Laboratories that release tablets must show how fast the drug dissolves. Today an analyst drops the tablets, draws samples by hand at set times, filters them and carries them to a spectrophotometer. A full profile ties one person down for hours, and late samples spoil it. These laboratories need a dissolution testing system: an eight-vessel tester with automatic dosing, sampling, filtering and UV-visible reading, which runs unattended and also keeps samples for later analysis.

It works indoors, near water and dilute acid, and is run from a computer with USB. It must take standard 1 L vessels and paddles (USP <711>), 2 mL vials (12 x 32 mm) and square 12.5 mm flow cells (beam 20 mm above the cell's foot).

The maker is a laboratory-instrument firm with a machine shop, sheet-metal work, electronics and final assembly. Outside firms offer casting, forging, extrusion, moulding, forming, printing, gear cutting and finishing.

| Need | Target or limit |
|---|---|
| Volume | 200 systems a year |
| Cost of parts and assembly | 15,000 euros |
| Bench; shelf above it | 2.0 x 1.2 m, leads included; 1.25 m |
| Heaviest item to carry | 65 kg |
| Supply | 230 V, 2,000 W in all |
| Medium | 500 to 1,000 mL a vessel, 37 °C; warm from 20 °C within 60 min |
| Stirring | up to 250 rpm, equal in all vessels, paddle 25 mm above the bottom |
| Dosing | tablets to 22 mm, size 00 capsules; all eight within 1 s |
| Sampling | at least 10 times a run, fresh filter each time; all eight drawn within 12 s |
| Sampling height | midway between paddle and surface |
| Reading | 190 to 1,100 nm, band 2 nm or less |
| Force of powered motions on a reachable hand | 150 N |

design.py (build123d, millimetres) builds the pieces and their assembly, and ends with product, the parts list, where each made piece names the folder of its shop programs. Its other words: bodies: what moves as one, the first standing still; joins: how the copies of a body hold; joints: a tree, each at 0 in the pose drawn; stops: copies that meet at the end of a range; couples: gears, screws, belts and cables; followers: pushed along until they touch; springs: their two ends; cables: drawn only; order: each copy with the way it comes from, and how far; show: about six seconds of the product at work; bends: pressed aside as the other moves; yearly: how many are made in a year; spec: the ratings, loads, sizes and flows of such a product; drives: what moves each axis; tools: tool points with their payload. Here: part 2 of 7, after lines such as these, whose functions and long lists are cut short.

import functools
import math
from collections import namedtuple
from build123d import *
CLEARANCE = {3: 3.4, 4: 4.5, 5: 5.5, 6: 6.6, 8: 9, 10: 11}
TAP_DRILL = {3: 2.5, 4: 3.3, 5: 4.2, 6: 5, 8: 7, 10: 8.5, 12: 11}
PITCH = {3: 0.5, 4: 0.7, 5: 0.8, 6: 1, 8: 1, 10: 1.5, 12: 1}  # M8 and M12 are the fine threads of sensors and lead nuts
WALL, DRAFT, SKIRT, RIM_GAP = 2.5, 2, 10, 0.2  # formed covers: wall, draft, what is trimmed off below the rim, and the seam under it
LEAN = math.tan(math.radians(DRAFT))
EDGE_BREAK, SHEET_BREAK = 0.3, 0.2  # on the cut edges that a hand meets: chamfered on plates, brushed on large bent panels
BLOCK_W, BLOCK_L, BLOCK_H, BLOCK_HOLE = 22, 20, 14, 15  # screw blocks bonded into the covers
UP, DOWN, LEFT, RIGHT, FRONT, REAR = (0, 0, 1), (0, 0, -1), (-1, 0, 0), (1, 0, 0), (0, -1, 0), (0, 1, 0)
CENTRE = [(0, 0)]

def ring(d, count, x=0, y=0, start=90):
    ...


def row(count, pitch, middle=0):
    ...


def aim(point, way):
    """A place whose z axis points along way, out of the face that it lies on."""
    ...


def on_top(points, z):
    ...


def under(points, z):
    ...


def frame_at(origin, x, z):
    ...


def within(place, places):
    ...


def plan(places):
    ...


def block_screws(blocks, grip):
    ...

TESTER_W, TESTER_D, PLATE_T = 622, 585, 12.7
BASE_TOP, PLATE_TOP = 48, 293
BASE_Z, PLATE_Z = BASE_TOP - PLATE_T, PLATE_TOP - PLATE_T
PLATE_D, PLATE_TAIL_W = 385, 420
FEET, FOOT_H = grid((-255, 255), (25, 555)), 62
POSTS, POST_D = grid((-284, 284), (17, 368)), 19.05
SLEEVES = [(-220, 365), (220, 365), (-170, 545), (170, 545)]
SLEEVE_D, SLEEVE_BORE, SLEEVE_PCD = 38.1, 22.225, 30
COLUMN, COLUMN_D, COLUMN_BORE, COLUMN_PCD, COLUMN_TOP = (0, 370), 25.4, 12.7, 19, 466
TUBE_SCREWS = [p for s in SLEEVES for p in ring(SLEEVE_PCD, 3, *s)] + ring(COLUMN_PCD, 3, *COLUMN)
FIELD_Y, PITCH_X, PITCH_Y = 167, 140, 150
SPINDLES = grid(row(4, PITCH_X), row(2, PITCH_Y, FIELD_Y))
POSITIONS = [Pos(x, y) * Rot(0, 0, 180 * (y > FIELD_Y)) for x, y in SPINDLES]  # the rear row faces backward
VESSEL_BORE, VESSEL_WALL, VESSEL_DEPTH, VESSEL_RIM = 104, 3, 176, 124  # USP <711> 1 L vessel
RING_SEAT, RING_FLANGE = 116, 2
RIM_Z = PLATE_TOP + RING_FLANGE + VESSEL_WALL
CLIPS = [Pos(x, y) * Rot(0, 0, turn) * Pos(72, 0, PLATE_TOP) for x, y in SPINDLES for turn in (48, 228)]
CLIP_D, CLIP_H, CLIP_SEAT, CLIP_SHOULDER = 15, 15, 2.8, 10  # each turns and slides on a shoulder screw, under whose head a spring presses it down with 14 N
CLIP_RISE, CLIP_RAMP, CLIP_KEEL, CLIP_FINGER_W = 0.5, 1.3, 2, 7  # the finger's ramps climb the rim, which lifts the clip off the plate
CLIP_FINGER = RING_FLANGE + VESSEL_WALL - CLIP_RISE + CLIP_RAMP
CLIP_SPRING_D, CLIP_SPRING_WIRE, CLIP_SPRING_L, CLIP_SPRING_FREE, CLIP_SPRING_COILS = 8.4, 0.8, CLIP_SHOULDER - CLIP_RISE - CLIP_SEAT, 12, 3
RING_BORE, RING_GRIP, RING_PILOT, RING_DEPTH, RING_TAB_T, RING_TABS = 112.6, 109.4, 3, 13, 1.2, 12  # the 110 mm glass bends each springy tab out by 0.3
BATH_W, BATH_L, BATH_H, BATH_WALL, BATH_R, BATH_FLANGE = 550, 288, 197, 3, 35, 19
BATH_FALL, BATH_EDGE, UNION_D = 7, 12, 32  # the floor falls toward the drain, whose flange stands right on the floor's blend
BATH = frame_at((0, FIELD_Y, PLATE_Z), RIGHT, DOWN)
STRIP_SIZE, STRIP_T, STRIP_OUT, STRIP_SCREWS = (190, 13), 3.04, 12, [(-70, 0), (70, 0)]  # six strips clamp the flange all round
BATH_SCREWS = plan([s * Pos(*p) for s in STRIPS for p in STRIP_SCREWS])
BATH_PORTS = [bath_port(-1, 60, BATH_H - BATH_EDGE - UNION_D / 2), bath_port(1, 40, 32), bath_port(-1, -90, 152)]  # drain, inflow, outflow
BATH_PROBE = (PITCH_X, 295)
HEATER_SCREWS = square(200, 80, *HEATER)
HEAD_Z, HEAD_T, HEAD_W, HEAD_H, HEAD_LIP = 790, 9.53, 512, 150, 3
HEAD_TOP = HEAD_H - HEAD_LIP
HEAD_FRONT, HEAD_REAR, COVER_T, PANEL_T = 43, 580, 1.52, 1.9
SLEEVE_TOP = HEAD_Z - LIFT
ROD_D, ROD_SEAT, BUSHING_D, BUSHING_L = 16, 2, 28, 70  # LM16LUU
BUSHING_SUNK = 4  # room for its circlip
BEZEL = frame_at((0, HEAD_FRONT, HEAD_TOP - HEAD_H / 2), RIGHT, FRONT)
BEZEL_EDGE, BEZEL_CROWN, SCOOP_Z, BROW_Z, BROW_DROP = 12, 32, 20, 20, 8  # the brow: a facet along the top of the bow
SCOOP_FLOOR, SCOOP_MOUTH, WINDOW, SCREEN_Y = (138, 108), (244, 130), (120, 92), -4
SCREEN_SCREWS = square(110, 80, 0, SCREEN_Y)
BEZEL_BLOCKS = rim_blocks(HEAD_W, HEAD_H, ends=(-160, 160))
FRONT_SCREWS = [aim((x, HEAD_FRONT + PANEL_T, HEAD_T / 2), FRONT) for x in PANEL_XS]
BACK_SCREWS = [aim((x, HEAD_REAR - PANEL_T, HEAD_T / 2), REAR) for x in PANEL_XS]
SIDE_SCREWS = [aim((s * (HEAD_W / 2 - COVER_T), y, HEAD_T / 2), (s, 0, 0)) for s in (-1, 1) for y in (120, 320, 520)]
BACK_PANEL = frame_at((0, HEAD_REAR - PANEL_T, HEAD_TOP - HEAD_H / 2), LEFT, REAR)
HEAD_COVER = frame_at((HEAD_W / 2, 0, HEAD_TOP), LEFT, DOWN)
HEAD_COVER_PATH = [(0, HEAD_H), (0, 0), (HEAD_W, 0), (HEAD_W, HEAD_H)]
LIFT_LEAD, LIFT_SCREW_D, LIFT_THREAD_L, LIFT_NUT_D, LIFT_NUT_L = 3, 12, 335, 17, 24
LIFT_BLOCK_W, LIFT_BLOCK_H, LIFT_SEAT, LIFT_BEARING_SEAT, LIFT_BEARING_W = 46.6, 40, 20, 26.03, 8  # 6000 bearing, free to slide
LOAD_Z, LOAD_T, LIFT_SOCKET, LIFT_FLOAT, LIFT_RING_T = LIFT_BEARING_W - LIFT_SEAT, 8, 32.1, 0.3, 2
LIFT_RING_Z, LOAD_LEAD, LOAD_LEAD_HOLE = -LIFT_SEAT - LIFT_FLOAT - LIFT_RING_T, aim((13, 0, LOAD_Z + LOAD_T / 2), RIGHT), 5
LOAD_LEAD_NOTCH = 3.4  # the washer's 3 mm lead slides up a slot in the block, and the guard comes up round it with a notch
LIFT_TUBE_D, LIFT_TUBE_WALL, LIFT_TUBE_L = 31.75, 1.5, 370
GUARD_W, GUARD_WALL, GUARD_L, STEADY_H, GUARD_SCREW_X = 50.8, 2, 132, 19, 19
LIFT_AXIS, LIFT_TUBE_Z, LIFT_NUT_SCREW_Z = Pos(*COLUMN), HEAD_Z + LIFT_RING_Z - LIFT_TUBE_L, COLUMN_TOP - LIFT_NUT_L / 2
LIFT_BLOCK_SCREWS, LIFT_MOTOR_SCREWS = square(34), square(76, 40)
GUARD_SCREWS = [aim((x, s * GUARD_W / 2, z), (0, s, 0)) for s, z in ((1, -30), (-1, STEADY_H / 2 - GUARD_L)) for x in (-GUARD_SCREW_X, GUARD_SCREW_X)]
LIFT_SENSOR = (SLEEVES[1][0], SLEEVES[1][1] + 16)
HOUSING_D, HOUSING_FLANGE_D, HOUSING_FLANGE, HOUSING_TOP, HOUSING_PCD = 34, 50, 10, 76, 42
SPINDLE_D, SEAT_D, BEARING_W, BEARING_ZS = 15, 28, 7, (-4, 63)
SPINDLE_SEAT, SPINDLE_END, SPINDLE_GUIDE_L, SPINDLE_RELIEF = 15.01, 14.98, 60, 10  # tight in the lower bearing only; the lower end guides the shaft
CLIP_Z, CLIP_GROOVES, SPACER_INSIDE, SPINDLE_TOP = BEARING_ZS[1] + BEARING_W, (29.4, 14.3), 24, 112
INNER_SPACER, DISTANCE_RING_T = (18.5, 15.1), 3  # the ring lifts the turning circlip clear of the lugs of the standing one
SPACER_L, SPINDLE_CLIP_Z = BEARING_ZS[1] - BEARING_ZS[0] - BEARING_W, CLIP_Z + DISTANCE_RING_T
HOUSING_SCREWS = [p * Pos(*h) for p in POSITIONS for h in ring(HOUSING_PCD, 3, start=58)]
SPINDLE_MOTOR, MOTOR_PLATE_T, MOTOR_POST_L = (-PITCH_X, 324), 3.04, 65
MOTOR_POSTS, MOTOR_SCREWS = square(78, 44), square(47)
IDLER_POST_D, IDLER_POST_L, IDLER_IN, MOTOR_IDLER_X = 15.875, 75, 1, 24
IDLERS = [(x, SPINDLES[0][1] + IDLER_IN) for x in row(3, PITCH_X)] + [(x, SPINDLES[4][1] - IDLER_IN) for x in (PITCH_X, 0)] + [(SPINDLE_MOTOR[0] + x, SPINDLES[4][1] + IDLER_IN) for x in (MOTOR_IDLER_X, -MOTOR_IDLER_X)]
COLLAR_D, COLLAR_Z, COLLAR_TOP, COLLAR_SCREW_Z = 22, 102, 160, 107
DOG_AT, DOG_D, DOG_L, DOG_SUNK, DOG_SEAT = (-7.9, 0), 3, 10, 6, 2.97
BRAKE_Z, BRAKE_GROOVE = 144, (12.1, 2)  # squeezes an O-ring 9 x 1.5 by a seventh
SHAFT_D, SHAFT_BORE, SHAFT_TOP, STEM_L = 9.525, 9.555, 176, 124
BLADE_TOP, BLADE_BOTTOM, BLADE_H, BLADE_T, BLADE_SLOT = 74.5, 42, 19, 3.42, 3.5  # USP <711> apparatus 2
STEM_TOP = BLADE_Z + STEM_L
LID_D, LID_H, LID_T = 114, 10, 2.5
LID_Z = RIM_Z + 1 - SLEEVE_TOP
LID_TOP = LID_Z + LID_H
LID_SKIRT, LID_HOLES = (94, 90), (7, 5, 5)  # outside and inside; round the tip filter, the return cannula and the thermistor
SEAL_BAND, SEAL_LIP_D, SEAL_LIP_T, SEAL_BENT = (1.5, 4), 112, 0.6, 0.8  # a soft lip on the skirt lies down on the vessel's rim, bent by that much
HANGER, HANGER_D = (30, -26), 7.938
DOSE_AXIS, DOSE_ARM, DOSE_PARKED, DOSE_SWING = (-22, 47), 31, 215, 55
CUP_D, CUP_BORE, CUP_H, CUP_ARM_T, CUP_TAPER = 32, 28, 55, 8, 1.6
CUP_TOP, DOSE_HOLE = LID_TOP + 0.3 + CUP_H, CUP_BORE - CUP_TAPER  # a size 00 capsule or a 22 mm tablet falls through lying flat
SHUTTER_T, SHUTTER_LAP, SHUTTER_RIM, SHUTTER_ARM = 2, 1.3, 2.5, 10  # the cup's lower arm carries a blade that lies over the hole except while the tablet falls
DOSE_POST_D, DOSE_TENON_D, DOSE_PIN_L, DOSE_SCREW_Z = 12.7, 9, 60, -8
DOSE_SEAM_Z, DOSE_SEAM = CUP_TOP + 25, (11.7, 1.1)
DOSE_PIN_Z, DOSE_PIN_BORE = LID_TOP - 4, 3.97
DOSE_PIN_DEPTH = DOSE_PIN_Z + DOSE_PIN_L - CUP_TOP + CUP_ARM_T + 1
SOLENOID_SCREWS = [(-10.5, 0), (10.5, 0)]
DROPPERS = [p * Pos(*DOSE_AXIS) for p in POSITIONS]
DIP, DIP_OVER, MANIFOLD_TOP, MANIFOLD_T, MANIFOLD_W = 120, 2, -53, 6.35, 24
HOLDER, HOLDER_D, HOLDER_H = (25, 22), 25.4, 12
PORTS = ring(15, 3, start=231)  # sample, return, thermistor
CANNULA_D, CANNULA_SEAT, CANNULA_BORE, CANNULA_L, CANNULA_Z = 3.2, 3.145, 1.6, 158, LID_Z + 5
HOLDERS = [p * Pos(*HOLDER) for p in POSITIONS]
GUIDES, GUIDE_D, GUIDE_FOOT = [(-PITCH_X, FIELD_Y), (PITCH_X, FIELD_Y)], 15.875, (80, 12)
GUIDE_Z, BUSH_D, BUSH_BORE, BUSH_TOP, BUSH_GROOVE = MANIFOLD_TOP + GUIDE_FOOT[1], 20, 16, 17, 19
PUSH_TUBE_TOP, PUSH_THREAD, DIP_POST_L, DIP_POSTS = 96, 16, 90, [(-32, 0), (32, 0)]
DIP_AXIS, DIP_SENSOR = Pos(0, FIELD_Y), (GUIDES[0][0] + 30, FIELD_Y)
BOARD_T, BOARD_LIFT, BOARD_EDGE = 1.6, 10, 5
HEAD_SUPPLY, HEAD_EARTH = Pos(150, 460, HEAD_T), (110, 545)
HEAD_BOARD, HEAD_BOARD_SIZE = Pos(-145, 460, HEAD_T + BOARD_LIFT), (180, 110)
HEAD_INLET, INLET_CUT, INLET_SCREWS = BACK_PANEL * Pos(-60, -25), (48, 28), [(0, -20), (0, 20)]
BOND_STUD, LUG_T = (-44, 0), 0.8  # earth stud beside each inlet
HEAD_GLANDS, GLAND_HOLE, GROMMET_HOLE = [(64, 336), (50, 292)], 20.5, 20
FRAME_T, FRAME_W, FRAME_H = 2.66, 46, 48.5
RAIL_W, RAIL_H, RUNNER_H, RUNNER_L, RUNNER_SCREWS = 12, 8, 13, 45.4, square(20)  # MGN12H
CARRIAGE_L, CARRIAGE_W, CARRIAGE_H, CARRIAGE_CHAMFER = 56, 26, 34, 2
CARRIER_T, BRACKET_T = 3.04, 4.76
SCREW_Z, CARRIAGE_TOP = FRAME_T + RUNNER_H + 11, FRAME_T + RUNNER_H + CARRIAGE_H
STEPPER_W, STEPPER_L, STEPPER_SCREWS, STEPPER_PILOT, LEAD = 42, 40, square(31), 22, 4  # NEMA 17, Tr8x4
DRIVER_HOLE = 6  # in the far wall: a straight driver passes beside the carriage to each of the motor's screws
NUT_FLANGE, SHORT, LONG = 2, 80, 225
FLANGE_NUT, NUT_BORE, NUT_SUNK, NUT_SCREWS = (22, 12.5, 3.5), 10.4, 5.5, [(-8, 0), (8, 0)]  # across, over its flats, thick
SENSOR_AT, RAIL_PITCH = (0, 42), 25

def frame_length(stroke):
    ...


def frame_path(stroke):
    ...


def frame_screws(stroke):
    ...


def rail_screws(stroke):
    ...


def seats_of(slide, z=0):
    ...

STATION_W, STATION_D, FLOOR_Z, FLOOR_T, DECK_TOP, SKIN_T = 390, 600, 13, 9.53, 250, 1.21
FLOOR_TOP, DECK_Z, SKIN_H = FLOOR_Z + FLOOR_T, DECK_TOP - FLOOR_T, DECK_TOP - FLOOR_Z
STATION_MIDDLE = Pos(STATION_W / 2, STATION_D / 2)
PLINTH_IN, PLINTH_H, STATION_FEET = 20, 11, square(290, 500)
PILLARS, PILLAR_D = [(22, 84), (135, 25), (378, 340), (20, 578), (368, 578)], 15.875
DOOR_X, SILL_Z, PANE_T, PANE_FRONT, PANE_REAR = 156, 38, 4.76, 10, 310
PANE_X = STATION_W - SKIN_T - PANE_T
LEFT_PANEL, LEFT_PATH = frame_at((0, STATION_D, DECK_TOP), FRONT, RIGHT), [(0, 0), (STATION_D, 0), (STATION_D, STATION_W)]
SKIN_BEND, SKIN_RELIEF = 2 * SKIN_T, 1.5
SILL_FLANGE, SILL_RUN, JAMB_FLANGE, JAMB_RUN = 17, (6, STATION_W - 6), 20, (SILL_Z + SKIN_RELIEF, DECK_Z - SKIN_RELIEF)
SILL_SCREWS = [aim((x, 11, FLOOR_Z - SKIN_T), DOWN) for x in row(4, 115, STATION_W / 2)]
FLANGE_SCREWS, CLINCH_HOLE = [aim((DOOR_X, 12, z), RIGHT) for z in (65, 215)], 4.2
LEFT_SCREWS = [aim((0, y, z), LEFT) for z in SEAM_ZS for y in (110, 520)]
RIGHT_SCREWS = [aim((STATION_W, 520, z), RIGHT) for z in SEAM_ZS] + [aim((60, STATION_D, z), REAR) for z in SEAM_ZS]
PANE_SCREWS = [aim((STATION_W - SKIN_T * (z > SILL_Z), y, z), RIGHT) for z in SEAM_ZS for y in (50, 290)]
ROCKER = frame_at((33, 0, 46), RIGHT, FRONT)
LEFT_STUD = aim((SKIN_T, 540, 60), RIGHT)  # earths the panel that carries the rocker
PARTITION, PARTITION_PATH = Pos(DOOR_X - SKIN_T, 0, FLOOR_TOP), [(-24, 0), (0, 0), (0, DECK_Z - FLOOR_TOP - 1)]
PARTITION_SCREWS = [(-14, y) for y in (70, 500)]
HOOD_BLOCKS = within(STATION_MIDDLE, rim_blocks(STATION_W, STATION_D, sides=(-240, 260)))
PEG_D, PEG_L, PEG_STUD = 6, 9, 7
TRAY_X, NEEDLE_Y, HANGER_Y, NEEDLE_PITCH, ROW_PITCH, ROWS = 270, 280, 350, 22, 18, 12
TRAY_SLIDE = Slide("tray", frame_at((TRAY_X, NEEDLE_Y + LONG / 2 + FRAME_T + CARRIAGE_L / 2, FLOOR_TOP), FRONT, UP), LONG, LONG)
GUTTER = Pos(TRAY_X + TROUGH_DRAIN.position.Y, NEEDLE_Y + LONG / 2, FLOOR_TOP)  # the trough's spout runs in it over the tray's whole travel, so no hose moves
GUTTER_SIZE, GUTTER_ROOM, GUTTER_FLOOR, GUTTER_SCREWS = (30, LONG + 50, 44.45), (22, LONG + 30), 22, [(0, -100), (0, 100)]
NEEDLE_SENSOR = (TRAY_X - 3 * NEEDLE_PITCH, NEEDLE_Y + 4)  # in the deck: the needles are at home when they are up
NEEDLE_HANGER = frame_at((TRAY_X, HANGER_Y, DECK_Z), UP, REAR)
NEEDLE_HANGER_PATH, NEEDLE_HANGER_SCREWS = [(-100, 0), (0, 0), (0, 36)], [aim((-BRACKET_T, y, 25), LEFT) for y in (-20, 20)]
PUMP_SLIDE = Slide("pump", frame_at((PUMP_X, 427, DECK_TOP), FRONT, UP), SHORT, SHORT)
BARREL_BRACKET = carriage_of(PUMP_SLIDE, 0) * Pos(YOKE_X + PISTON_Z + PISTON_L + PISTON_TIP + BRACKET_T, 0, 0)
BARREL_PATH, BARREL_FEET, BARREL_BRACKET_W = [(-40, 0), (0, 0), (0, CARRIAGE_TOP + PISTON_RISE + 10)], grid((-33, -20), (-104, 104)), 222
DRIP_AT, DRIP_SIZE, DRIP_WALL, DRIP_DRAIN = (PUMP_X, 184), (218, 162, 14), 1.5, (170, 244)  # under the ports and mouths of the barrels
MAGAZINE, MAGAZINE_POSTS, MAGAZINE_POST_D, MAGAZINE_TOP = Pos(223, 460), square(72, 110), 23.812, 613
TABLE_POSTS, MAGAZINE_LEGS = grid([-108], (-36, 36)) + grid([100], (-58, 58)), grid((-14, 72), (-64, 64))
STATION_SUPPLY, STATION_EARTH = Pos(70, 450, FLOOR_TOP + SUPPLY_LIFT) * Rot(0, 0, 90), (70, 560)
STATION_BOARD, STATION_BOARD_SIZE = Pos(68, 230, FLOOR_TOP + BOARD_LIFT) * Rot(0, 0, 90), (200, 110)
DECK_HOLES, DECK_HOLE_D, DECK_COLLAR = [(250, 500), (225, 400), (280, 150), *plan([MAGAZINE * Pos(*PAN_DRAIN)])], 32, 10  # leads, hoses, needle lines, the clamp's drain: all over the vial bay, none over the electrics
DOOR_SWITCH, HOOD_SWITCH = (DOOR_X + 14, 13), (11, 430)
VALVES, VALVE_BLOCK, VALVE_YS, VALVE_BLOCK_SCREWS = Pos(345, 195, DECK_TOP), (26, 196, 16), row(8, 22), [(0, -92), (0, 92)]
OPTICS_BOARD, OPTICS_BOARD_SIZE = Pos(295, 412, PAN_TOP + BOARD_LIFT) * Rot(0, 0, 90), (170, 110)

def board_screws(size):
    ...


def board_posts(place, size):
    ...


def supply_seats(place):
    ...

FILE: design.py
# ---------------------------------------------------------------- features, each added to the part being built
def turned(*outline, mode=Mode.ADD):
    """Revolves an outline of (diameter, z) about z."""
    with BuildSketch(Plane.XZ) as half:
        Polygon(*[(d / 2, z) for d, z in outline], align=None)
    revolve(half.sketch, Axis.Z, mode=mode)


def slab(w, l, z0, z1, at=CENTRE, r=0, mode=Mode.ADD, taper=0):
    with BuildSketch(Plane.XY.offset(z0)) as outline:
        with Locations(*at):
            RectangleRounded(w, l, r) if r else Rectangle(w, l)
    extrude(outline.sketch, z1 - z0, taper=taper, mode=mode)


def pocket(w, l, z0, z1, at=CENTRE, r=0):
    slab(w, l, z0, z1, at, r, Mode.SUBTRACT)


def brick(x0, x1, y0, y1, z0, z1, mode=Mode.ADD):
    slab(x1 - x0, y1 - y0, z0, z1, [((x0 + x1) / 2, (y0 + y1) / 2)], mode=mode)


def profile(points, z0, z1, r=0, mode=Mode.ADD):
    """Extrudes a polygon with rounded corners."""
    with BuildSketch(Plane.XY.offset(z0)) as outline:
        Polygon(*points, align=None)
        if r:
            fillet(outline.vertices(), r)
    extrude(outline.sketch, z1 - z0, dir=UP, mode=mode)


def boss(d, places, h, mode=Mode.ADD):
    with Locations(*places):
        Cylinder(d / 2, h, align=(Align.CENTER, Align.CENTER, Align.MIN), mode=mode)


def disc(d, z0, z1, at=CENTRE):
    boss(d, on_top(at, z0), z1 - z0)


def hexagon(across, z0, z1, mode=Mode.ADD):
    with BuildSketch(Plane.XY.offset(z0)) as outline:
        RegularPolygon(across / 2, 6, major_radius=False)
    extrude(outline.sketch, z1 - z0, mode=mode)


def drill(d, places, depth):
    with Locations(*places):
        Cylinder(d / 2, depth, align=(Align.CENTER, Align.CENTER, Align.MAX), mode=Mode.SUBTRACT)


def bore(d, z0, z1, at=CENTRE):
    drill(d, on_top(at, z1), z1 - z0)


def pierce(d, places, reach=6):
    """A hole through the wall on either side of each place."""
    drill(d, [p * Pos(0, 0, reach) for p in places], 2 * reach)


def tap(size, places, depth):
    """A blind thread, with the tap drill running on three pitches under it."""
    drill(size, places, depth)
    drill(TAP_DRILL[size], places, depth + 3 * PITCH[size])


def sink(size, places, depth):
    """A clearance hole with the countersink of ISO 10642."""
    drill(CLEARANCE[size], places, depth)
    with Locations(*places):
        Cone(size / 2, 1.12 * size, 0.62 * size, align=(Align.CENTER, Align.CENTER, Align.MAX), mode=Mode.SUBTRACT)


def fold(path, y0, y1, t):
    """Sheet that follows a path of (x, z) on its outer face and turns left at each corner, on an inner radius of t."""
    ways = [(Vector(b) - Vector(a)).normalized() for a, b in zip(path, path[1:])]
    lefts = [Vector(-w.Y, w.X) for w in ways]
    inner = [Vector(p) + sum(lefts[max(k - 1, 0):k + 1], Vector()) * t for k, p in enumerate(path)]
    with BuildSketch(Plane.XZ.offset(-y0)) as section:
        Polygon(*path, *[(p.X, p.Y) for p in inner[::-1]], align=None)
        for corners, radius in ((inner[1:-1], t), (path[1:-1], 2 * t)):
            fillet([section.vertices().sort_by_distance(Vector(c))[0] for c in corners], radius)
    extrude(section.sketch, y1 - y0, dir=REAR)


def break_edges(sheet, t):
    """Breaks the cut edges on both faces of a sheet piece, all but those of its screw holes."""
    narrow = lambda face: 2 * face.area < t * sum(e.length for e in face.edges())
    cut, skin = [{e for f in sheet.faces() if narrow(f) == is_cut for e in f.edges()} for is_cut in (True, False)]
    chamfer([e for e in sheet.edges() if e in cut and e in skin and not (e.is_closed and e.radius < CLEARANCE[4])], SHEET_BREAK)


def dish(w, l, h, corner, edge, inset):
    """The body of a formed cover, open downward, or with inset the room inside it."""
    grow = SKIRT * LEAN - inset
    with BuildPart() as body:
        slab(w + 2 * grow, l + 2 * grow, -SKIRT, h - inset, r=corner + grow, taper=DRAFT)
        fillet(body.edges().group_by(Axis.Z)[-1], edge - inset)
    return body.part


def hollow(body, wall=WALL, rim=RIM_GAP):
    """A cover's wall: its body less the room inside, trimmed at the rim."""
    add(body(0))
    add(body(wall), mode=Mode.SUBTRACT)
    split(bisect_by=Plane.XY.offset(rim), keep=Keep.TOP)


def seen_from(place, places):
    return within(place.inverse(), places)


def shifted(places, z):
    return [p * Pos(0, 0, z) for p in places]


# ---------------------------------------------------------------- tester: stand and bath
def make_base_plate():
    with BuildPart() as plate:
        slab(TESTER_W, TESTER_D, 0, PLATE_T, [(0, TESTER_D / 2)], r=4)
        bore(10, 0, PLATE_T, FEET)
        sink(6, under(POSTS, 0), PLATE_T)
        sink(4, under(TUBE_SCREWS + HEATER_SCREWS, 0), PLATE_T)
    return plate.part


def make_vessel_plate():
    right = [(TESTER_W / 2, 0), (TESTER_W / 2, PLATE_D), (PLATE_TAIL_W / 2, PLATE_D + 15), (PLATE_TAIL_W / 2, TESTER_D)]
    with BuildPart() as plate:
        profile(right + [(-x, y) for x, y in right[::-1]], 0, PLATE_T, r=7)
        bore(RING_SEAT, 0, PLATE_T, SPINDLES)
        bore(SLEEVE_D + 0.3, 0, PLATE_T, SLEEVES)
        bore(LIFT_TUBE_D + 4, 0, PLATE_T, [COLUMN])
        sink(6, on_top(POSTS, PLATE_T), PLATE_T)
        bore(4, 0, PLATE_T, plan(CLIPS))
        bore(8, 0, PLATE_T, [BATH_PROBE])
        tap(4, under(plan(within(BATH, on_top(BATH_SCREWS, 0))), 0), 8.5)
    return plate.part


def tapped_bar(d, length, size, depth):
    """Round bar with broken edges and a thread in each end."""
    with BuildPart() as bar:
        turned((0, 0), (d - 1, 0), (d, 0.5), (d, length - 0.5), (d - 1, length), (0, length))
        tap(size, on_top(CENTRE, length) + under(CENTRE, 0), depth)
    return bar.part


def make_corner_post():
    return tapped_bar(POST_D, PLATE_Z - BASE_TOP, 6, 15)


def make_guide_sleeve():
    length = SLEEVE_TOP - BASE_TOP
    clip, seat = length - BUSHING_SUNK, length - BUSHING_SUNK - BUSHING_L
    with BuildPart() as sleeve:
        turned((SLEEVE_BORE, 0), (SLEEVE_D - 1, 0), (SLEEVE_D, 0.5), (SLEEVE_D, length - 0.5), (SLEEVE_D - 1, length), (BUSHING_D + 1, length), (BUSHING_D, length - 0.5), (BUSHING_D, seat), (SLEEVE_BORE, seat))
        bore(CLIP_GROOVES[0], clip, clip + 1.3)  # DIN 472 groove
        tap(4, under(ring(SLEEVE_PCD, 3), 0), 10)
    return sleeve.part


def make_lift_column():
    length = COLUMN_TOP - BASE_TOP
    with BuildPart() as column:
        turned((COLUMN_BORE, 0), (COLUMN_D - 1, 0), (COLUMN_D, 0.5), (COLUMN_D, length - 0.5), (COLUMN_D - 1, length), (LIFT_NUT_D + 1, length), (LIFT_NUT_D, length - 0.5), (LIFT_NUT_D, length - LIFT_NUT_L - 1), (COLUMN_BORE, length - LIFT_NUT_L - 1))
        tap(4, under(ring(COLUMN_PCD, 3), 0), 10)
        drill(4, [aim((0, COLUMN_D / 2, LIFT_NUT_SCREW_Z - BASE_TOP), REAR)], 5)  # set screw that keeps the nut from turning
    return column.part


@functools.cache
def bath_body(inset):
    grow = SKIRT * LEAN - inset
    with BuildPart() as body:
        slab(BATH_W + 2 * grow, BATH_L + 2 * grow, -SKIRT, BATH_H + 1, r=BATH_R + grow, taper=DRAFT)
        split(bisect_by=Plane((-BATH_W / 2, 0, BATH_H - inset), z_dir=(BATH_FALL / BATH_W, 0, 1)), keep=Keep.BOTTOM)
        fillet(body.faces().sort_by(Axis.Z)[-1].edges(), BATH_EDGE - inset)
        slab(BATH_W + 4 * BATH_FLANGE, BATH_L + 4 * BATH_FLANGE, -SKIRT, BATH_WALL - inset)
        foot = body.faces().filter_by(Axis.Z).filter_by_position(Axis.Z, -1, BATH_WALL + 1)[0]
        fillet(foot.inner_wires()[0].edges(), 2 + inset)
    return body.part


def make_bath():
    with BuildPart() as bath:
        hollow(bath_body, BATH_WALL, 0)
        slab(BATH_W + 2 * BATH_FLANGE, BATH_L + 2 * BATH_FLANGE, 0, BATH_H + 1, r=2 * BATH_R, mode=Mode.INTERSECT)
        bore(CLEARANCE[5], 0, BATH_WALL, BATH_SCREWS)
        pierce(21, BATH_PORTS)
    return bath.part


def make_bath_strip():
    with BuildPart() as strip:
        slab(*STRIP_SIZE, 0, STRIP_T, r=3)
        bore(CLEARANCE[4], 0, STRIP_T, STRIP_SCREWS)
    return strip.part


def ring_bore():
    """The inside of the centring ring as (diameter, z), from the tips of its tabs up."""
    return [(RING_GRIP, -RING_DEPTH), (RING_BORE - 0.2, -RING_PILOT), (RING_BORE, RING_FLANGE)]


def make_centring_ring():
    tab = 2 * RING_TAB_T
    with BuildPart() as collar:
        turned(*ring_bore(), (VESSEL_RIM + 4, RING_FLANGE), (VESSEL_RIM + 4, 0), (RING_SEAT - 0.3, 0), (RING_SEAT - 0.4, -RING_PILOT), (RING_BORE - 0.2 + tab, -RING_PILOT), (RING_GRIP + tab, -RING_DEPTH))
        with BuildSketch(Plane.XY.offset(-RING_DEPTH)):
            with PolarLocations(RING_BORE / 2, RING_TABS):
                Rectangle(8, 12)
        extrude(amount=RING_DEPTH - RING_PILOT - 0.5, taper=DRAFT, mode=Mode.SUBTRACT)
    return collar.part


def make_vessel_clip():
    with BuildPart() as clip:
        turned((5.3, 0), (CLIP_D - 0.3, 0), (CLIP_D, CLIP_FINGER), (CLIP_D - 0.5, CLIP_H - 1), (CLIP_D - 2, CLIP_H), (10.8, CLIP_H), (10.4, CLIP_SEAT), (5.3, CLIP_SEAT))
        with BuildSketch(Plane.YZ.offset(-5.5)):
            with Locations((0, CLIP_FINGER)):
                half = [(CLIP_KEEL / 2, -CLIP_RAMP), (CLIP_FINGER_W / 2, 0), (CLIP_FINGER_W / 2 - 0.2, 2)]
                Polygon(*half, *[(-y, z) for y, z in half[::-1]], align=None)
        extrude(amount=8, dir=LEFT)
    return clip.part


def make_clip_spring():
    return cut_tube(CLIP_SPRING_D, CLIP_SPRING_D - 2 * CLIP_SPRING_WIRE, CLIP_SPRING_L)


# ---------------------------------------------------------------- tester: head
def make_head_plate():
    front, rear = HEAD_FRONT + PANEL_T, HEAD_REAR - PANEL_T
    with BuildPart() as plate:
        slab(HEAD_W - 2 * COVER_T, rear - front, 0, HEAD_T, [(0, (front + rear) / 2)], r=1)
        bore(HOUSING_D, 0, HEAD_T, SPINDLES)
        bore(BUSH_D, 0, HEAD_T, GUIDES)
        bore(GLAND_HOLE, 0, HEAD_T, HEAD_GLANDS + [(0, FIELD_Y), COLUMN])
        bore(CLEARANCE[6], 0, HEAD_T, SLEEVES)
        bore(ROD_D, 0, ROD_SEAT, SLEEVES)
        bore(CLEARANCE[5], 0, HEAD_T, plan(DROPPERS))
        bore(CLEARANCE[3], 0, HEAD_T, plan([d * Pos(*p) for d in DROPPERS for p in SOLENOID_SCREWS] + supply_seats(HEAD_SUPPLY)))
        bore(CLEARANCE[4], 0, HEAD_T, plan([p * Pos(*HANGER) for p in POSITIONS]))
        sink(4, within(LIFT_AXIS, on_top(LIFT_BLOCK_SCREWS, HEAD_T)), HEAD_T)
        bore(3, 0, HEAD_T, plan(HOUSING_SCREWS + board_posts(HEAD_BOARD, HEAD_BOARD_SIZE)))
        bore(4, 0, HEAD_T, [HEAD_EARTH])
        sink(5, under(IDLERS, 0), HEAD_T)
        bore(5, 0, HEAD_T, plan(within(Pos(*SPINDLE_MOTOR), on_top(MOTOR_POSTS, 0)) + within(DIP_AXIS, on_top(DIP_POSTS, 0)) + within(LIFT_AXIS, on_top(LIFT_MOTOR_SCREWS, 0))))
        bore(8, 0, HEAD_T, [LIFT_SENSOR, DIP_SENSOR])
        tap(4, FRONT_SCREWS + BACK_SCREWS + SIDE_SCREWS, 10)
    return plate.part


def make_head_cover(brushed=True):
    with BuildPart() as cover:
        fold(HEAD_COVER_PATH, HEAD_FRONT, HEAD_REAR, COVER_T)
        pierce(COLLAR_D + 3, seen_from(HEAD_COVER, on_top(SPINDLES, HEAD_TOP)))
        pierce(CLEARANCE[4], seen_from(HEAD_COVER, SIDE_SCREWS))
        if brushed:
            break_edges(cover, COVER_T)
    return cover.part


def end_panel():
    slab(HEAD_W - 2 * COVER_T - 0.6, HEAD_H - COVER_T - 0.3, 0, PANEL_T, [(0, -(COVER_T + 0.3) / 2)], r=2)


def make_bulkhead():
    place = BEZEL * Pos(0, 0, -PANEL_T)
    with BuildPart() as panel:
        end_panel()
        pierce(CLEARANCE[4], seen_from(place, FRONT_SCREWS) + block_screws(BEZEL_BLOCKS, 0))
        bore(CLEARANCE[3], 0, PANEL_T, SCREEN_SCREWS)
        pocket(50, 30, 0, PANEL_T, [(0, SCREEN_Y - 10)], r=5)
    return panel.part


def inlet_opening(place):
    with Locations(place):
        Box(*INLET_CUT, 8, mode=Mode.SUBTRACT)
    pierce(CLEARANCE[3], within(place, on_top(INLET_SCREWS, 0)))
    pierce(CLEARANCE[4], [place * Pos(*BOND_STUD)])


def make_back_panel():
    with BuildPart() as panel:
        end_panel()
        pierce(CLEARANCE[4], seen_from(BACK_PANEL, BACK_SCREWS))
        inlet_opening(BACK_PANEL.inverse() * HEAD_INLET)
        pocket(4, 60, 0, PANEL_T, [(x + middle, 10) for middle in (-170, 150) for x in row(10, 10)], r=1.9)
    return panel.part


@functools.cache
def bezel_body(inset):
    sag = BEZEL_CROWN - BEZEL_EDGE
    bow = (HEAD_W / 2) ** 2 / (2 * sag) + sag / 2
    grow = SKIRT * LEAN - inset
    spread = [(m - f) / 2 / (BEZEL_CROWN - SCOOP_Z) for m, f in zip(SCOOP_MOUTH, SCOOP_FLOOR)]
    floor = [f + 2 * inset * (math.hypot(1, s) - s) for f, s in zip(SCOOP_FLOOR, spread)]
    with BuildPart() as body:
        slab(HEAD_W + 2 * grow, HEAD_H + 2 * grow, -SKIRT, BEZEL_CROWN + 2, r=6 + grow, taper=DRAFT)
        with Locations((0, 0, BEZEL_CROWN - bow)):
            Cylinder(bow - inset, 2 * HEAD_H, rotation=(90, 0, 0), mode=Mode.INTERSECT)
        split(bisect_by=Plane((0, HEAD_H / 2, BROW_Z), z_dir=(0, BEZEL_CROWN - BROW_Z, BROW_DROP)).offset(-inset), keep=Keep.BOTTOM)
        fillet(body.faces().sort_by(Axis.Z)[-1].edges(), 4 - inset)
        for rise in (0, BEZEL_CROWN - SCOOP_Z + 0.2 + inset):
            with BuildSketch(Plane.XY.offset(SCOOP_Z - inset + rise)):
                with Locations((0, SCREEN_Y)):
                    Rectangle(*[f + 2 * s * rise for f, s in zip(floor, spread)])
        loft(mode=Mode.SUBTRACT)
    return body.part


def make_bezel():
    with BuildPart() as bezel:
        hollow(bezel_body)
        pocket(*WINDOW, SCOOP_Z - WALL - 1, SCOOP_Z + 1, [(0, SCREEN_Y)], r=4)
    return bezel.part


def make_cover_block():
    with BuildPart() as block:
        with BuildSketch(Plane.XZ):
            Polygon((0, 0), (BLOCK_W, 0), (BLOCK_W, BLOCK_H), (BLOCK_H * LEAN, BLOCK_H), align=None)
        extrude(amount=BLOCK_L / 2, both=True)
        bore(4, 0, BLOCK_H, [(BLOCK_HOLE, 0)])
    return block.part


def guard_threads(screws):
    tap(3, shifted(screws, (LIFT_BLOCK_W - GUARD_W) / 2), 7.5)


def make_lift_block():
    with BuildPart() as block:
        slab(LIFT_BLOCK_W, LIFT_BLOCK_W, -LIFT_BLOCK_H, 0, r=3)
        bore(LIFT_SOCKET, -LIFT_BLOCK_H, LIFT_RING_Z + LIFT_RING_T)
        bore(LIFT_BEARING_SEAT, -LIFT_BLOCK_H, LOAD_Z + LOAD_T)  # bearing and load washer
        bore(21, -LIFT_SEAT, 0)
        tap(4, on_top(LIFT_BLOCK_SCREWS, 0), 12)
        guard_threads(GUARD_SCREWS[:2])
        with BuildSketch(Plane.YZ):
            SlotCenterPoint((0, -LIFT_BLOCK_H), (0, LOAD_LEAD.position.Z), LOAD_LEAD_HOLE)
        extrude(amount=LIFT_BLOCK_W, mode=Mode.SUBTRACT)
    return block.part


def make_lift_steady():
    with BuildPart() as steady:
        slab(LIFT_BLOCK_W, LIFT_BLOCK_W, -GUARD_L, STEADY_H - GUARD_L, r=3)
        bore(LIFT_TUBE_D + 0.25, -GUARD_L, STEADY_H - GUARD_L)
        guard_threads(GUARD_SCREWS[2:])
    return steady.part


def make_lift_guard():
    with BuildPart() as guard:
        slab(GUARD_W, GUARD_W, -GUARD_L, 0, r=3)
        pocket(GUARD_W - 2 * GUARD_WALL, GUARD_W - 2 * GUARD_WALL, -GUARD_L, 0, r=3 - GUARD_WALL)
        pierce(CLEARANCE[3], GUARD_SCREWS, 3)
        pierce(LOAD_LEAD_HOLE, [LOAD_LEAD * Pos(0, 0, 10)])
        pocket(3 * GUARD_WALL, LOAD_LEAD_NOTCH, LOAD_LEAD.position.Z, 0, [(GUARD_W / 2, 0)])
    return guard.part


def cut_tube(d, inside, length):
    with BuildPart() as tube:
        disc(d, 0, length)
        bore(inside, 0, length)
    return tube.part


def make_lift_tube():
    with BuildPart() as tube:
        add(cut_tube(LIFT_TUBE_D, LIFT_TUBE_D - 2 * LIFT_TUBE_WALL, LIFT_TUBE_L))
        drill(6, [aim((0, LIFT_TUBE_D / 2, LIFT_NUT_SCREW_Z - LIFT_TUBE_Z), REAR)], 4)  # for the key of the nut's set screw
    return tube.part


def make_spindle_housing():
    body, low = HOUSING_D - 0.04, BEARING_ZS[0]
    with BuildPart() as housing:
        turned((20, -HOUSING_FLANGE), (HOUSING_FLANGE_D - 1, -HOUSING_FLANGE), (HOUSING_FLANGE_D, 0.5 - HOUSING_FLANGE), (HOUSING_FLANGE_D, 0), (body, 0), (body, HOUSING_TOP - 0.8), (body - 1.6, HOUSING_TOP),
               (SEAT_D + 1, HOUSING_TOP), (SEAT_D, HOUSING_TOP - 0.5), (SEAT_D, low), (25, low), (25, low - 2), (20, low - 2))
        bore(CLIP_GROOVES[0], CLIP_Z, CLIP_Z + 1.3)  # DIN 472 groove
        bore(CLEARANCE[3], -HOUSING_FLANGE, 0, ring(HOUSING_PCD, 3, start=58))
    return housing.part


def spacer_tube(outside, inside, length):
    with BuildPart() as tube:
        turned((inside, 0), (outside - 0.6, 0), (outside, 0.3), (outside, length - 0.3), (outside - 0.6, length), (inside, length))
    return tube.part


def make_bearing_spacer():
    return spacer_tube(SEAT_D - 0.2, SPACER_INSIDE, SPACER_L)


def make_inner_spacer():
    return spacer_tube(*INNER_SPACER, SPACER_L)


def make_distance_ring():
    return cut_tube(*INNER_SPACER, DISTANCE_RING_T)


def make_spindle():
    inside, low = SHAFT_BORE, BEARING_ZS[0]
    guide = low - 10 + SPINDLE_GUIDE_L
    with BuildPart() as spindle:
        turned((inside, low - 10), (17.5, low - 10), (18.5, low - 9.5), (18.5, low), (SPINDLE_SEAT, low), (SPINDLE_SEAT, low + BEARING_W), (SPINDLE_END, low + BEARING_W + 1),
               (SPINDLE_END, SPINDLE_CLIP_Z), (CLIP_GROOVES[1], SPINDLE_CLIP_Z), (CLIP_GROOVES[1], SPINDLE_CLIP_Z + 1.1), (SPINDLE_END, SPINDLE_CLIP_Z + 1.1),
               (SPINDLE_END, SPINDLE_TOP - 0.5), (SPINDLE_END - 1, SPINDLE_TOP), (SPINDLE_RELIEF, SPINDLE_TOP), (SPINDLE_RELIEF, guide + 0.15), (inside, guide))
    return spindle.part


def make_shaft_collar():
    inside, socket = SHAFT_BORE, SPINDLE_SEAT
    with BuildPart() as collar:
        turned((socket + 1, COLLAR_Z), (COLLAR_D - 1, COLLAR_Z), (COLLAR_D, COLLAR_Z + 0.5), (COLLAR_D, COLLAR_TOP - 0.5), (COLLAR_D - 1, COLLAR_TOP), (inside, COLLAR_TOP), (inside, SPINDLE_TOP), (socket, SPINDLE_TOP), (socket, COLLAR_Z + 0.5))
        drill(3, [aim((0, -COLLAR_D / 2, COLLAR_SCREW_Z), FRONT)], COLLAR_D / 2)
        bore(BRAKE_GROOVE[0], BRAKE_Z, BRAKE_Z + BRAKE_GROOVE[1])
        bore(DOG_SEAT, COLLAR_TOP - DOG_SUNK - 1, COLLAR_TOP, [DOG_AT])
    return collar.part


def make_paddle_shaft():
    with BuildPart() as shaft:
        turned((0, STEM_TOP), (SHAFT_D - 0.6, STEM_TOP), (SHAFT_D, STEM_TOP + 0.3), (SHAFT_D, SHAFT_TOP - 1), (SHAFT_D - 2, SHAFT_TOP), (0, SHAFT_TOP))
        tap(6, under(CENTRE, STEM_TOP), 12)
    return shaft.part


def make_paddle_stem():
    with BuildPart() as stem:
        turned((0, 0), (SHAFT_D - 0.6, 0), (SHAFT_D, 0.3), (SHAFT_D, STEM_L), (4.5, STEM_L), (4.5, STEM_L + 2), (6, STEM_L + 2), (6, STEM_L + 9.2), (4.4, STEM_L + 10), (0, STEM_L + 10))
        with BuildSketch(Plane.YZ):
            SlotCenterToCenter(2 * BLADE_H, BLADE_SLOT, rotation=90)
        extrude(amount=SHAFT_D, both=True, mode=Mode.SUBTRACT)
    return stem.part


def make_paddle_blade():
    with BuildPart() as blade:
        with BuildSketch():
            with BuildLine():
                Line((-BLADE_BOTTOM / 2, 0), (BLADE_BOTTOM / 2, 0))
                RadiusArc((BLADE_BOTTOM / 2, 0), (BLADE_TOP / 2, BLADE_H), -41.5)
                Line((BLADE_TOP / 2, BLADE_H), (-BLADE_TOP / 2, BLADE_H))
                RadiusArc((-BLADE_TOP / 2, BLADE_H), (-BLADE_BOTTOM / 2, 0), -41.5)
            make_face()
        extrude(amount=BLADE_T)
    return blade.part


def make_motor_plate():  # its slots tension the belt
    with BuildPart() as plate:
        slab(94, 66, 0, MOTOR_PLATE_T, r=6)
        pocket(CLEARANCE[5], 12, 0, MOTOR_PLATE_T, MOTOR_POSTS, r=2.7)
        bore(CLEARANCE[4], 0, MOTOR_PLATE_T, MOTOR_SCREWS)
        bore(25.3, 0, MOTOR_PLATE_T)
    return plate.part


def make_idler_post():
    return tapped_bar(IDLER_POST_D, IDLER_POST_L, 5, 14)


def cup_at(turn):
    return (DOSE_AXIS[0] + DOSE_ARM * math.cos(math.radians(turn)), DOSE_AXIS[1] + DOSE_ARM * math.sin(math.radians(turn)))


def make_evaporation_cover():
    under_top = LID_H - LID_T
    with BuildPart() as lid:
        disc(LID_D, under_top, LID_H)
        disc(CUP_D + 2, under_top, LID_H, [cup_at(DOSE_PARKED)])  # the shelf on which the tablet waits
        turned((LID_SKIRT[0], under_top), (LID_SKIRT[0] - 0.2, 0), (LID_SKIRT[1] + 0.4, 0), (LID_SKIRT[1], under_top))
        bore(SHAFT_D + 2, 0, LID_H)
        bore(DOSE_HOLE, 0, LID_H, [cup_at(DOSE_PARKED + DOSE_SWING)])
        for d, (x, y) in zip(LID_HOLES, PORTS):
            bore(d, 0, LID_H, [(HOLDER[0] + x, HOLDER[1] + y)])
        bore(CLEARANCE[4], 0, LID_H, [HANGER])
        bore(4.3, 0, LID_H, [DOSE_AXIS])
    return lid.part


def seal_inside():
    """The inside of the cover's seal as (diameter, z), from the tip of its lip up. The band is stretched on to the skirt."""
    top = LID_H - LID_T
    return [(SEAL_LIP_D - 2 * SEAL_LIP_T, RIM_Z - SLEEVE_TOP - LID_Z - SEAL_BENT), (LID_SKIRT[0] + 2 * SEAL_BAND[0] - 2 * SEAL_LIP_T, top - SEAL_BAND[1]), (LID_SKIRT[0] - 0.5, top - SEAL_BAND[1]), (LID_SKIRT[0] - 0.6, top)]


def make_cover_seal():
    (_, tip), (_, root), _, (_, top) = seal_inside()
    band = LID_SKIRT[0] + 2 * SEAL_BAND[0]
    with BuildPart() as seal:
        turned(*seal_inside(), (band - 0.2, top), (band, root + SEAL_LIP_T / 2), (SEAL_LIP_D, tip + SEAL_LIP_T / 2), (SEAL_LIP_D, tip))
    return seal.part


def make_dose_shutter():
    cup, blade = ring(2 * DOSE_ARM, 1, start=0) + ring(2 * DOSE_ARM, 1, start=DOSE_SWING)
    foot = CUP_D - CUP_TAPER + 0.3
    with BuildPart() as shutter:
        with BuildSketch():
            SlotCenterPoint((DOSE_ARM / 2, 0), cup, SHUTTER_ARM)
            with Locations(cup):
                Circle(foot / 2 + SHUTTER_RIM)
            with Locations(blade):
                Circle(DOSE_HOLE / 2 + SHUTTER_LAP)
        extrude(amount=SHUTTER_T)
        bore(foot, 0, SHUTTER_T, [cup])
        bore(DOSE_PIN_BORE, 0, SHUTTER_T)
    return shutter.part


def make_cover_hanger():
    return tapped_bar(HANGER_D, -LID_TOP, 4, 9)

def make_dose_post():
    shoulder, tenon = CUP_TOP, DOSE_TENON_D + 0.05  # knurled
    with BuildPart() as post:
        turned((0, shoulder - CUP_ARM_T), (tenon - 1, shoulder - CUP_ARM_T), (tenon, shoulder - CUP_ARM_T + 0.5), (tenon, shoulder), (DOSE_POST_D - 2, shoulder), (DOSE_POST_D, shoulder + 12), (DOSE_POST_D, -1), (DOSE_POST_D - 1, -0.5), (0, -0.5))
        bore(DOSE_PIN_BORE, shoulder - CUP_ARM_T, shoulder - CUP_ARM_T + DOSE_PIN_DEPTH)
        add(Pos(0, 0, DOSE_SEAM_Z) * cut_tube(DOSE_POST_D + 1, *DOSE_SEAM), mode=Mode.SUBTRACT)
        bore(4.1, -16, -0.5)
        drill(3, [aim((0, -DOSE_POST_D / 2, DOSE_SCREW_Z), FRONT)], DOSE_POST_D / 2)
    return post.part


def make_dose_cup():
    with BuildPart() as cup:
        turned((CUP_D, 0), (CUP_D - CUP_TAPER, -CUP_H), (CUP_BORE - CUP_TAPER, -CUP_H), (CUP_BORE, 0))
        slab(DOSE_ARM - CUP_BORE / 2 - 1, 9, -2.5, 0, [(-(DOSE_ARM + CUP_BORE / 2 + 1) / 2, 0)])
        with Locations((-DOSE_ARM, 0, -CUP_ARM_T / 2)):
            Cone(6.8, 7, CUP_ARM_T)
        bore(DOSE_TENON_D, -CUP_ARM_T, 0, [(-DOSE_ARM, 0)])
    return cup.part


def make_manifold():
    holders = plan(HOLDERS)
    with BuildPart() as frame:
        with BuildSketch() as outline:
            with Locations((0, FIELD_Y)):
                Rectangle(2 * holders[3][0] + HOLDER_D + 2, MANIFOLD_W)
            for x, y in holders:
                with Locations((x, (y + FIELD_Y) / 2)):
                    Rectangle(HOLDER_D + 2, abs(y - FIELD_Y))
                with Locations((x, y)):
                    Circle(HOLDER_D / 2 + 1)
            fillet(outline.vertices().filter_by_position(Axis.Y, FIELD_Y - MANIFOLD_W / 2 - 1, FIELD_Y + MANIFOLD_W / 2 + 1).filter_by_position(Axis.X, -holders[3][0], holders[3][0]), 4)
        extrude(amount=MANIFOLD_T)
        bore(CLEARANCE[3], 0, MANIFOLD_T, holders + plan([h * Pos(*p) for h in HOLDERS for p in PORTS]))
        bore(CLEARANCE[6], 0, MANIFOLD_T, GUIDES)
        bore(CLEARANCE[10], 0, MANIFOLD_T, [(0, FIELD_Y)])
    return frame.part


def make_cannula_holder():
    with BuildPart() as holder:
        turned((0, 0), (HOLDER_D - 3, 0), (HOLDER_D, 1.5), (HOLDER_D, HOLDER_H), (0, HOLDER_H))
        bore(3, 0, HOLDER_H)
        bore(CANNULA_SEAT, 0, HOLDER_H, PORTS)
        with Locations(*on_top(PORTS, HOLDER_H - 0.25)):
            Cone(CANNULA_SEAT / 2, CANNULA_SEAT / 2 + 0.5, 0.5, mode=Mode.SUBTRACT)
    return holder.part


def make_cannula():
    return cut_tube(CANNULA_D, CANNULA_BORE, CANNULA_L)


def make_guide_foot():
    with BuildPart() as foot:
        slab(GUIDE_FOOT[0], MANIFOLD_W, 0, GUIDE_FOOT[1], r=3)
        bore(CLEARANCE[6], 0, GUIDE_FOOT[1])
    return foot.part


def make_manifold_rod():
    return tapped_bar(GUIDE_D, BUSH_TOP + DIP - GUIDE_Z, 6, 14)


def make_manifold_bush():
    low, outside = GUIDE_Z + DIP_OVER, BUSH_D + 0.06
    with BuildPart() as bush:
        turned((BUSH_BORE, low), (outside - 1.2, low), (outside - 0.2, low + 0.5), (outside - 0.2, -1.3), (BUSH_GROOVE, -1.3), (BUSH_GROOVE, 0), (outside, 0), (outside, HEAD_T),
               (25, HEAD_T), (25, BUSH_TOP - 0.5), (24, BUSH_TOP), (BUSH_BORE + 1, BUSH_TOP), (BUSH_BORE, BUSH_TOP - 0.5))
    return bush.part


def make_push_tube():
    length = PUSH_TUBE_TOP - MANIFOLD_TOP
    with BuildPart() as tube:
        turned((TAP_DRILL[10], 0), (GUIDE_D - 0.6, 0), (GUIDE_D, 0.3), (GUIDE_D, length - 0.3), (GUIDE_D - 0.6, length), (TAP_DRILL[10], length))
        bore(10, 0, PUSH_THREAD)
        tap(12, on_top(CENTRE, length), PUSH_THREAD)
    return tube.part


def make_stepper_plate():
    with BuildPart() as plate:
        slab(80, 44, 0, MOTOR_PLATE_T, r=6)
        bore(STEPPER_PILOT + 0.3, 0, MOTOR_PLATE_T)
        bore(CLEARANCE[5], 0, MOTOR_PLATE_T, DIP_POSTS)
        bore(CLEARANCE[3], 0, MOTOR_PLATE_T, STEPPER_SCREWS)
    return plate.part


def circuit_board(size):
    with BuildPart() as board:
        slab(*size, 0, BOARD_T)
        bore(3.2, 0, BOARD_T, board_screws(size))
    return board.part


def make_tester_board():
    return circuit_board(HEAD_BOARD_SIZE)


def make_station_board():
    return circuit_board(STATION_BOARD_SIZE)


def make_optics_board():
    return circuit_board(OPTICS_BOARD_SIZE)


# ---------------------------------------------------------------- linear axes
def slide_frame(stroke):
    motor = aim((0, 0, SCREW_Z), LEFT)
    with BuildPart() as frame:
        fold(frame_path(stroke), -FRAME_W / 2, FRAME_W / 2, FRAME_T)
        drill(STEPPER_PILOT + 0.3, [motor], FRAME_T)
        drill(CLEARANCE[3], within(motor, on_top(STEPPER_SCREWS, 0)), FRAME_T)
        drill(DRIVER_HOLE, within(motor, on_top(STEPPER_SCREWS, FRAME_T - frame_length(stroke))), FRAME_T)
        drill(5, [aim((frame_length(stroke), *SENSOR_AT), RIGHT)], FRAME_T)
        bore(CLEARANCE[4], 0, FRAME_T, frame_screws(stroke))
        sink(4, under(rail_screws(stroke), 0), FRAME_T)
    return frame.part


def make_short_frame():
    return slide_frame(SHORT)


def make_long_frame():
    return slide_frame(LONG)


def make_carriage():
    nut = aim((NUT_SUNK - CARRIAGE_L / 2, 0, SCREW_Z - CARRIAGE_TOP), LEFT)
    with BuildPart() as carriage:
        slab(CARRIAGE_L, CARRIAGE_W, -CARRIAGE_H, 0)
        chamfer(carriage.edges().filter_by(Axis.Z), CARRIAGE_CHAMFER)  # clears the heads of the motor's screws
        bore(CLEARANCE[3], -CARRIAGE_H, 0, RUNNER_SCREWS)
        with Locations(nut):
            Box(CARRIAGE_W, FLANGE_NUT[1] + 0.5, NUT_SUNK, align=(Align.CENTER, Align.CENTER, Align.MIN), mode=Mode.SUBTRACT)
        drill(NUT_BORE, [nut], CARRIAGE_L)
        tap(3, within(nut, on_top(NUT_SCREWS, 0)), 5.5)
    return carriage.part


def carriage_sinks(t=CARRIER_T):
    sink(3, on_top(RUNNER_SCREWS, t), t)


# ---------------------------------------------------------------- sampling station
def station_plate(door):
    """Outline and edge threads of the floor and the deck. The side pane, and at the deck the door, lie in its notches."""
    left, right, front, rear = SKIN_T, STATION_W - SKIN_T, SKIN_T if door else SKIN_BEND + 0.2, STATION_D - SKIN_T
    start = [(left, front), (DOOR_X - 3, front), (DOOR_X - 3, PANE_T), (PANE_X, PANE_T)] if door else [(left, front), (PANE_X, front)]
    profile(start + [(PANE_X, PANE_REAR + 14), (right, PANE_REAR + 14), (right, rear), (left, rear)], 0, FLOOR_T, r=1.5)
    level = Pos(0, 0, -(DECK_Z if door else FLOOR_Z))
    mine = lambda screws: within(level, [s for s in screws if (s.position.Z > SILL_Z) == door])
    tap(3, shifted(mine(LEFT_SCREWS + RIGHT_SCREWS), -SKIN_T), 8)
    tap(3, shifted(mine(PANE_SCREWS), -PANE_T - SKIN_T * (not door)), 9)


def make_station_floor():
    with BuildPart() as floor:
        station_plate(door=False)
        sink(6, under(PILLARS, 0), FLOOR_T)
        sink(3, under(plan(supply_seats(STATION_SUPPLY)), 0), FLOOR_T)
        bore(4, 0, FLOOR_T, plan(within(STATION_MIDDLE, on_top(STATION_FEET, 0)) + seats_of(TRAY_SLIDE) + within(PARTITION, on_top(PARTITION_SCREWS, 0))) + [STATION_EARTH])
        sink(4, within(Pos(0, 0, -FLOOR_TOP) * GUTTER, under(GUTTER_SCREWS, 0)), FLOOR_T)
        bore(3, 0, FLOOR_T, plan(board_posts(STATION_BOARD, STATION_BOARD_SIZE) + SILL_SCREWS))
    return floor.part


def make_station_deck():
    with BuildPart() as deck:
        station_plate(door=True)
        sink(6, on_top(PILLARS, FLOOR_T), FLOOR_T)
        pocket(FRAME_W + 6, 64, 0, FLOOR_T, [(TRAY_X, HANGER_Y - 29)], r=2)
        bore(DECK_HOLE_D, 0, FLOOR_T, DECK_HOLES)
        bore(PEG_D + 1, 0, FLOOR_T, plan(block_screws(HOOD_BLOCKS, 0)))
        bore(12.5, 0, FLOOR_T, [DRIP_DRAIN])
        bore(8, 0, FLOOR_T, [NEEDLE_SENSOR])
        bore(4, 0, FLOOR_T, plan(seats_of(PUMP_SLIDE) + within(NEEDLE_HANGER, NEEDLE_HANGER_SCREWS) + within(BARREL_BRACKET, on_top(BARREL_FEET, 0)) + within(VALVES, on_top(VALVE_BLOCK_SCREWS, 0))))
        bore(5, 0, FLOOR_T, plan(within(MAGAZINE, on_top(TABLE_POSTS, 0))))
        bore(CLEARANCE[5], 0, FLOOR_T, [DOOR_SWITCH, HOOD_SWITCH])
    return deck.part


def make_station_pillar():
    return tapped_bar(PILLAR_D, DECK_Z - FLOOR_TOP, 6, 14)


@functools.cache
def plinth_body(inset):
    return dish(STATION_W - 2 * PLINTH_IN, STATION_D - 2 * PLINTH_IN, PLINTH_H, 10, 4, inset)


def make_plinth():
    with BuildPart() as plinth:
        hollow(plinth_body)
        bore(CLEARANCE[5], 0, PLINTH_H, STATION_FEET)
    return plinth.part


def front_flanges():
    """The sill's and the jamb's flange: a place on the outer corner of each, with x toward the front's edge and z inward; its run along y; its width."""
    return [(frame_at((STATION_D, SKIN_H + SKIN_T, 0), REAR, LEFT), [-x for x in SILL_RUN[::-1]], SILL_FLANGE), (frame_at((STATION_D, 0, DOOR_X), UP, LEFT), [DECK_TOP - z for z in JAMB_RUN[::-1]], JAMB_FLANGE)]


def make_left_panel(brushed=True):
    with BuildPart() as panel:
        fold(LEFT_PATH, 0, SKIN_H, SKIN_T)
        brick(STATION_D - 3, STATION_D, 0, DECK_TOP - SILL_Z, DOOR_X, STATION_W, Mode.SUBTRACT)
        for place, (y0, y1), width in front_flanges():
            with BuildPart(mode=Mode.PRIVATE) as relief:
                brick(-SKIN_BEND - 0.3, 0, y0 - SKIN_RELIEF, y1 + SKIN_RELIEF, 0, SKIN_T)
            with BuildPart(mode=Mode.PRIVATE) as flange:
                fold([(-2 * SKIN_BEND, 0), (0, 0), (0, width)], y0, y1, SKIN_T)
            add(place * relief.part, mode=Mode.SUBTRACT)
            add(place * flange.part)
        pierce(CLEARANCE[3], seen_from(LEFT_PANEL, LEFT_SCREWS + SILL_SCREWS + FLANGE_SCREWS), 3)
        pierce(CLEARANCE[4], seen_from(LEFT_PANEL, [LEFT_STUD]))
        with Locations(LEFT_PANEL.inverse() * ROCKER):
            Box(19.2, 12.9, 6, mode=Mode.SUBTRACT)
        pocket(4, 70, 0, SKIN_T, [(x, 150) for x in row(12, 10, 150)], r=1.9)  # vents
        if brushed:
            break_edges(panel, SKIN_T)
    return panel.part
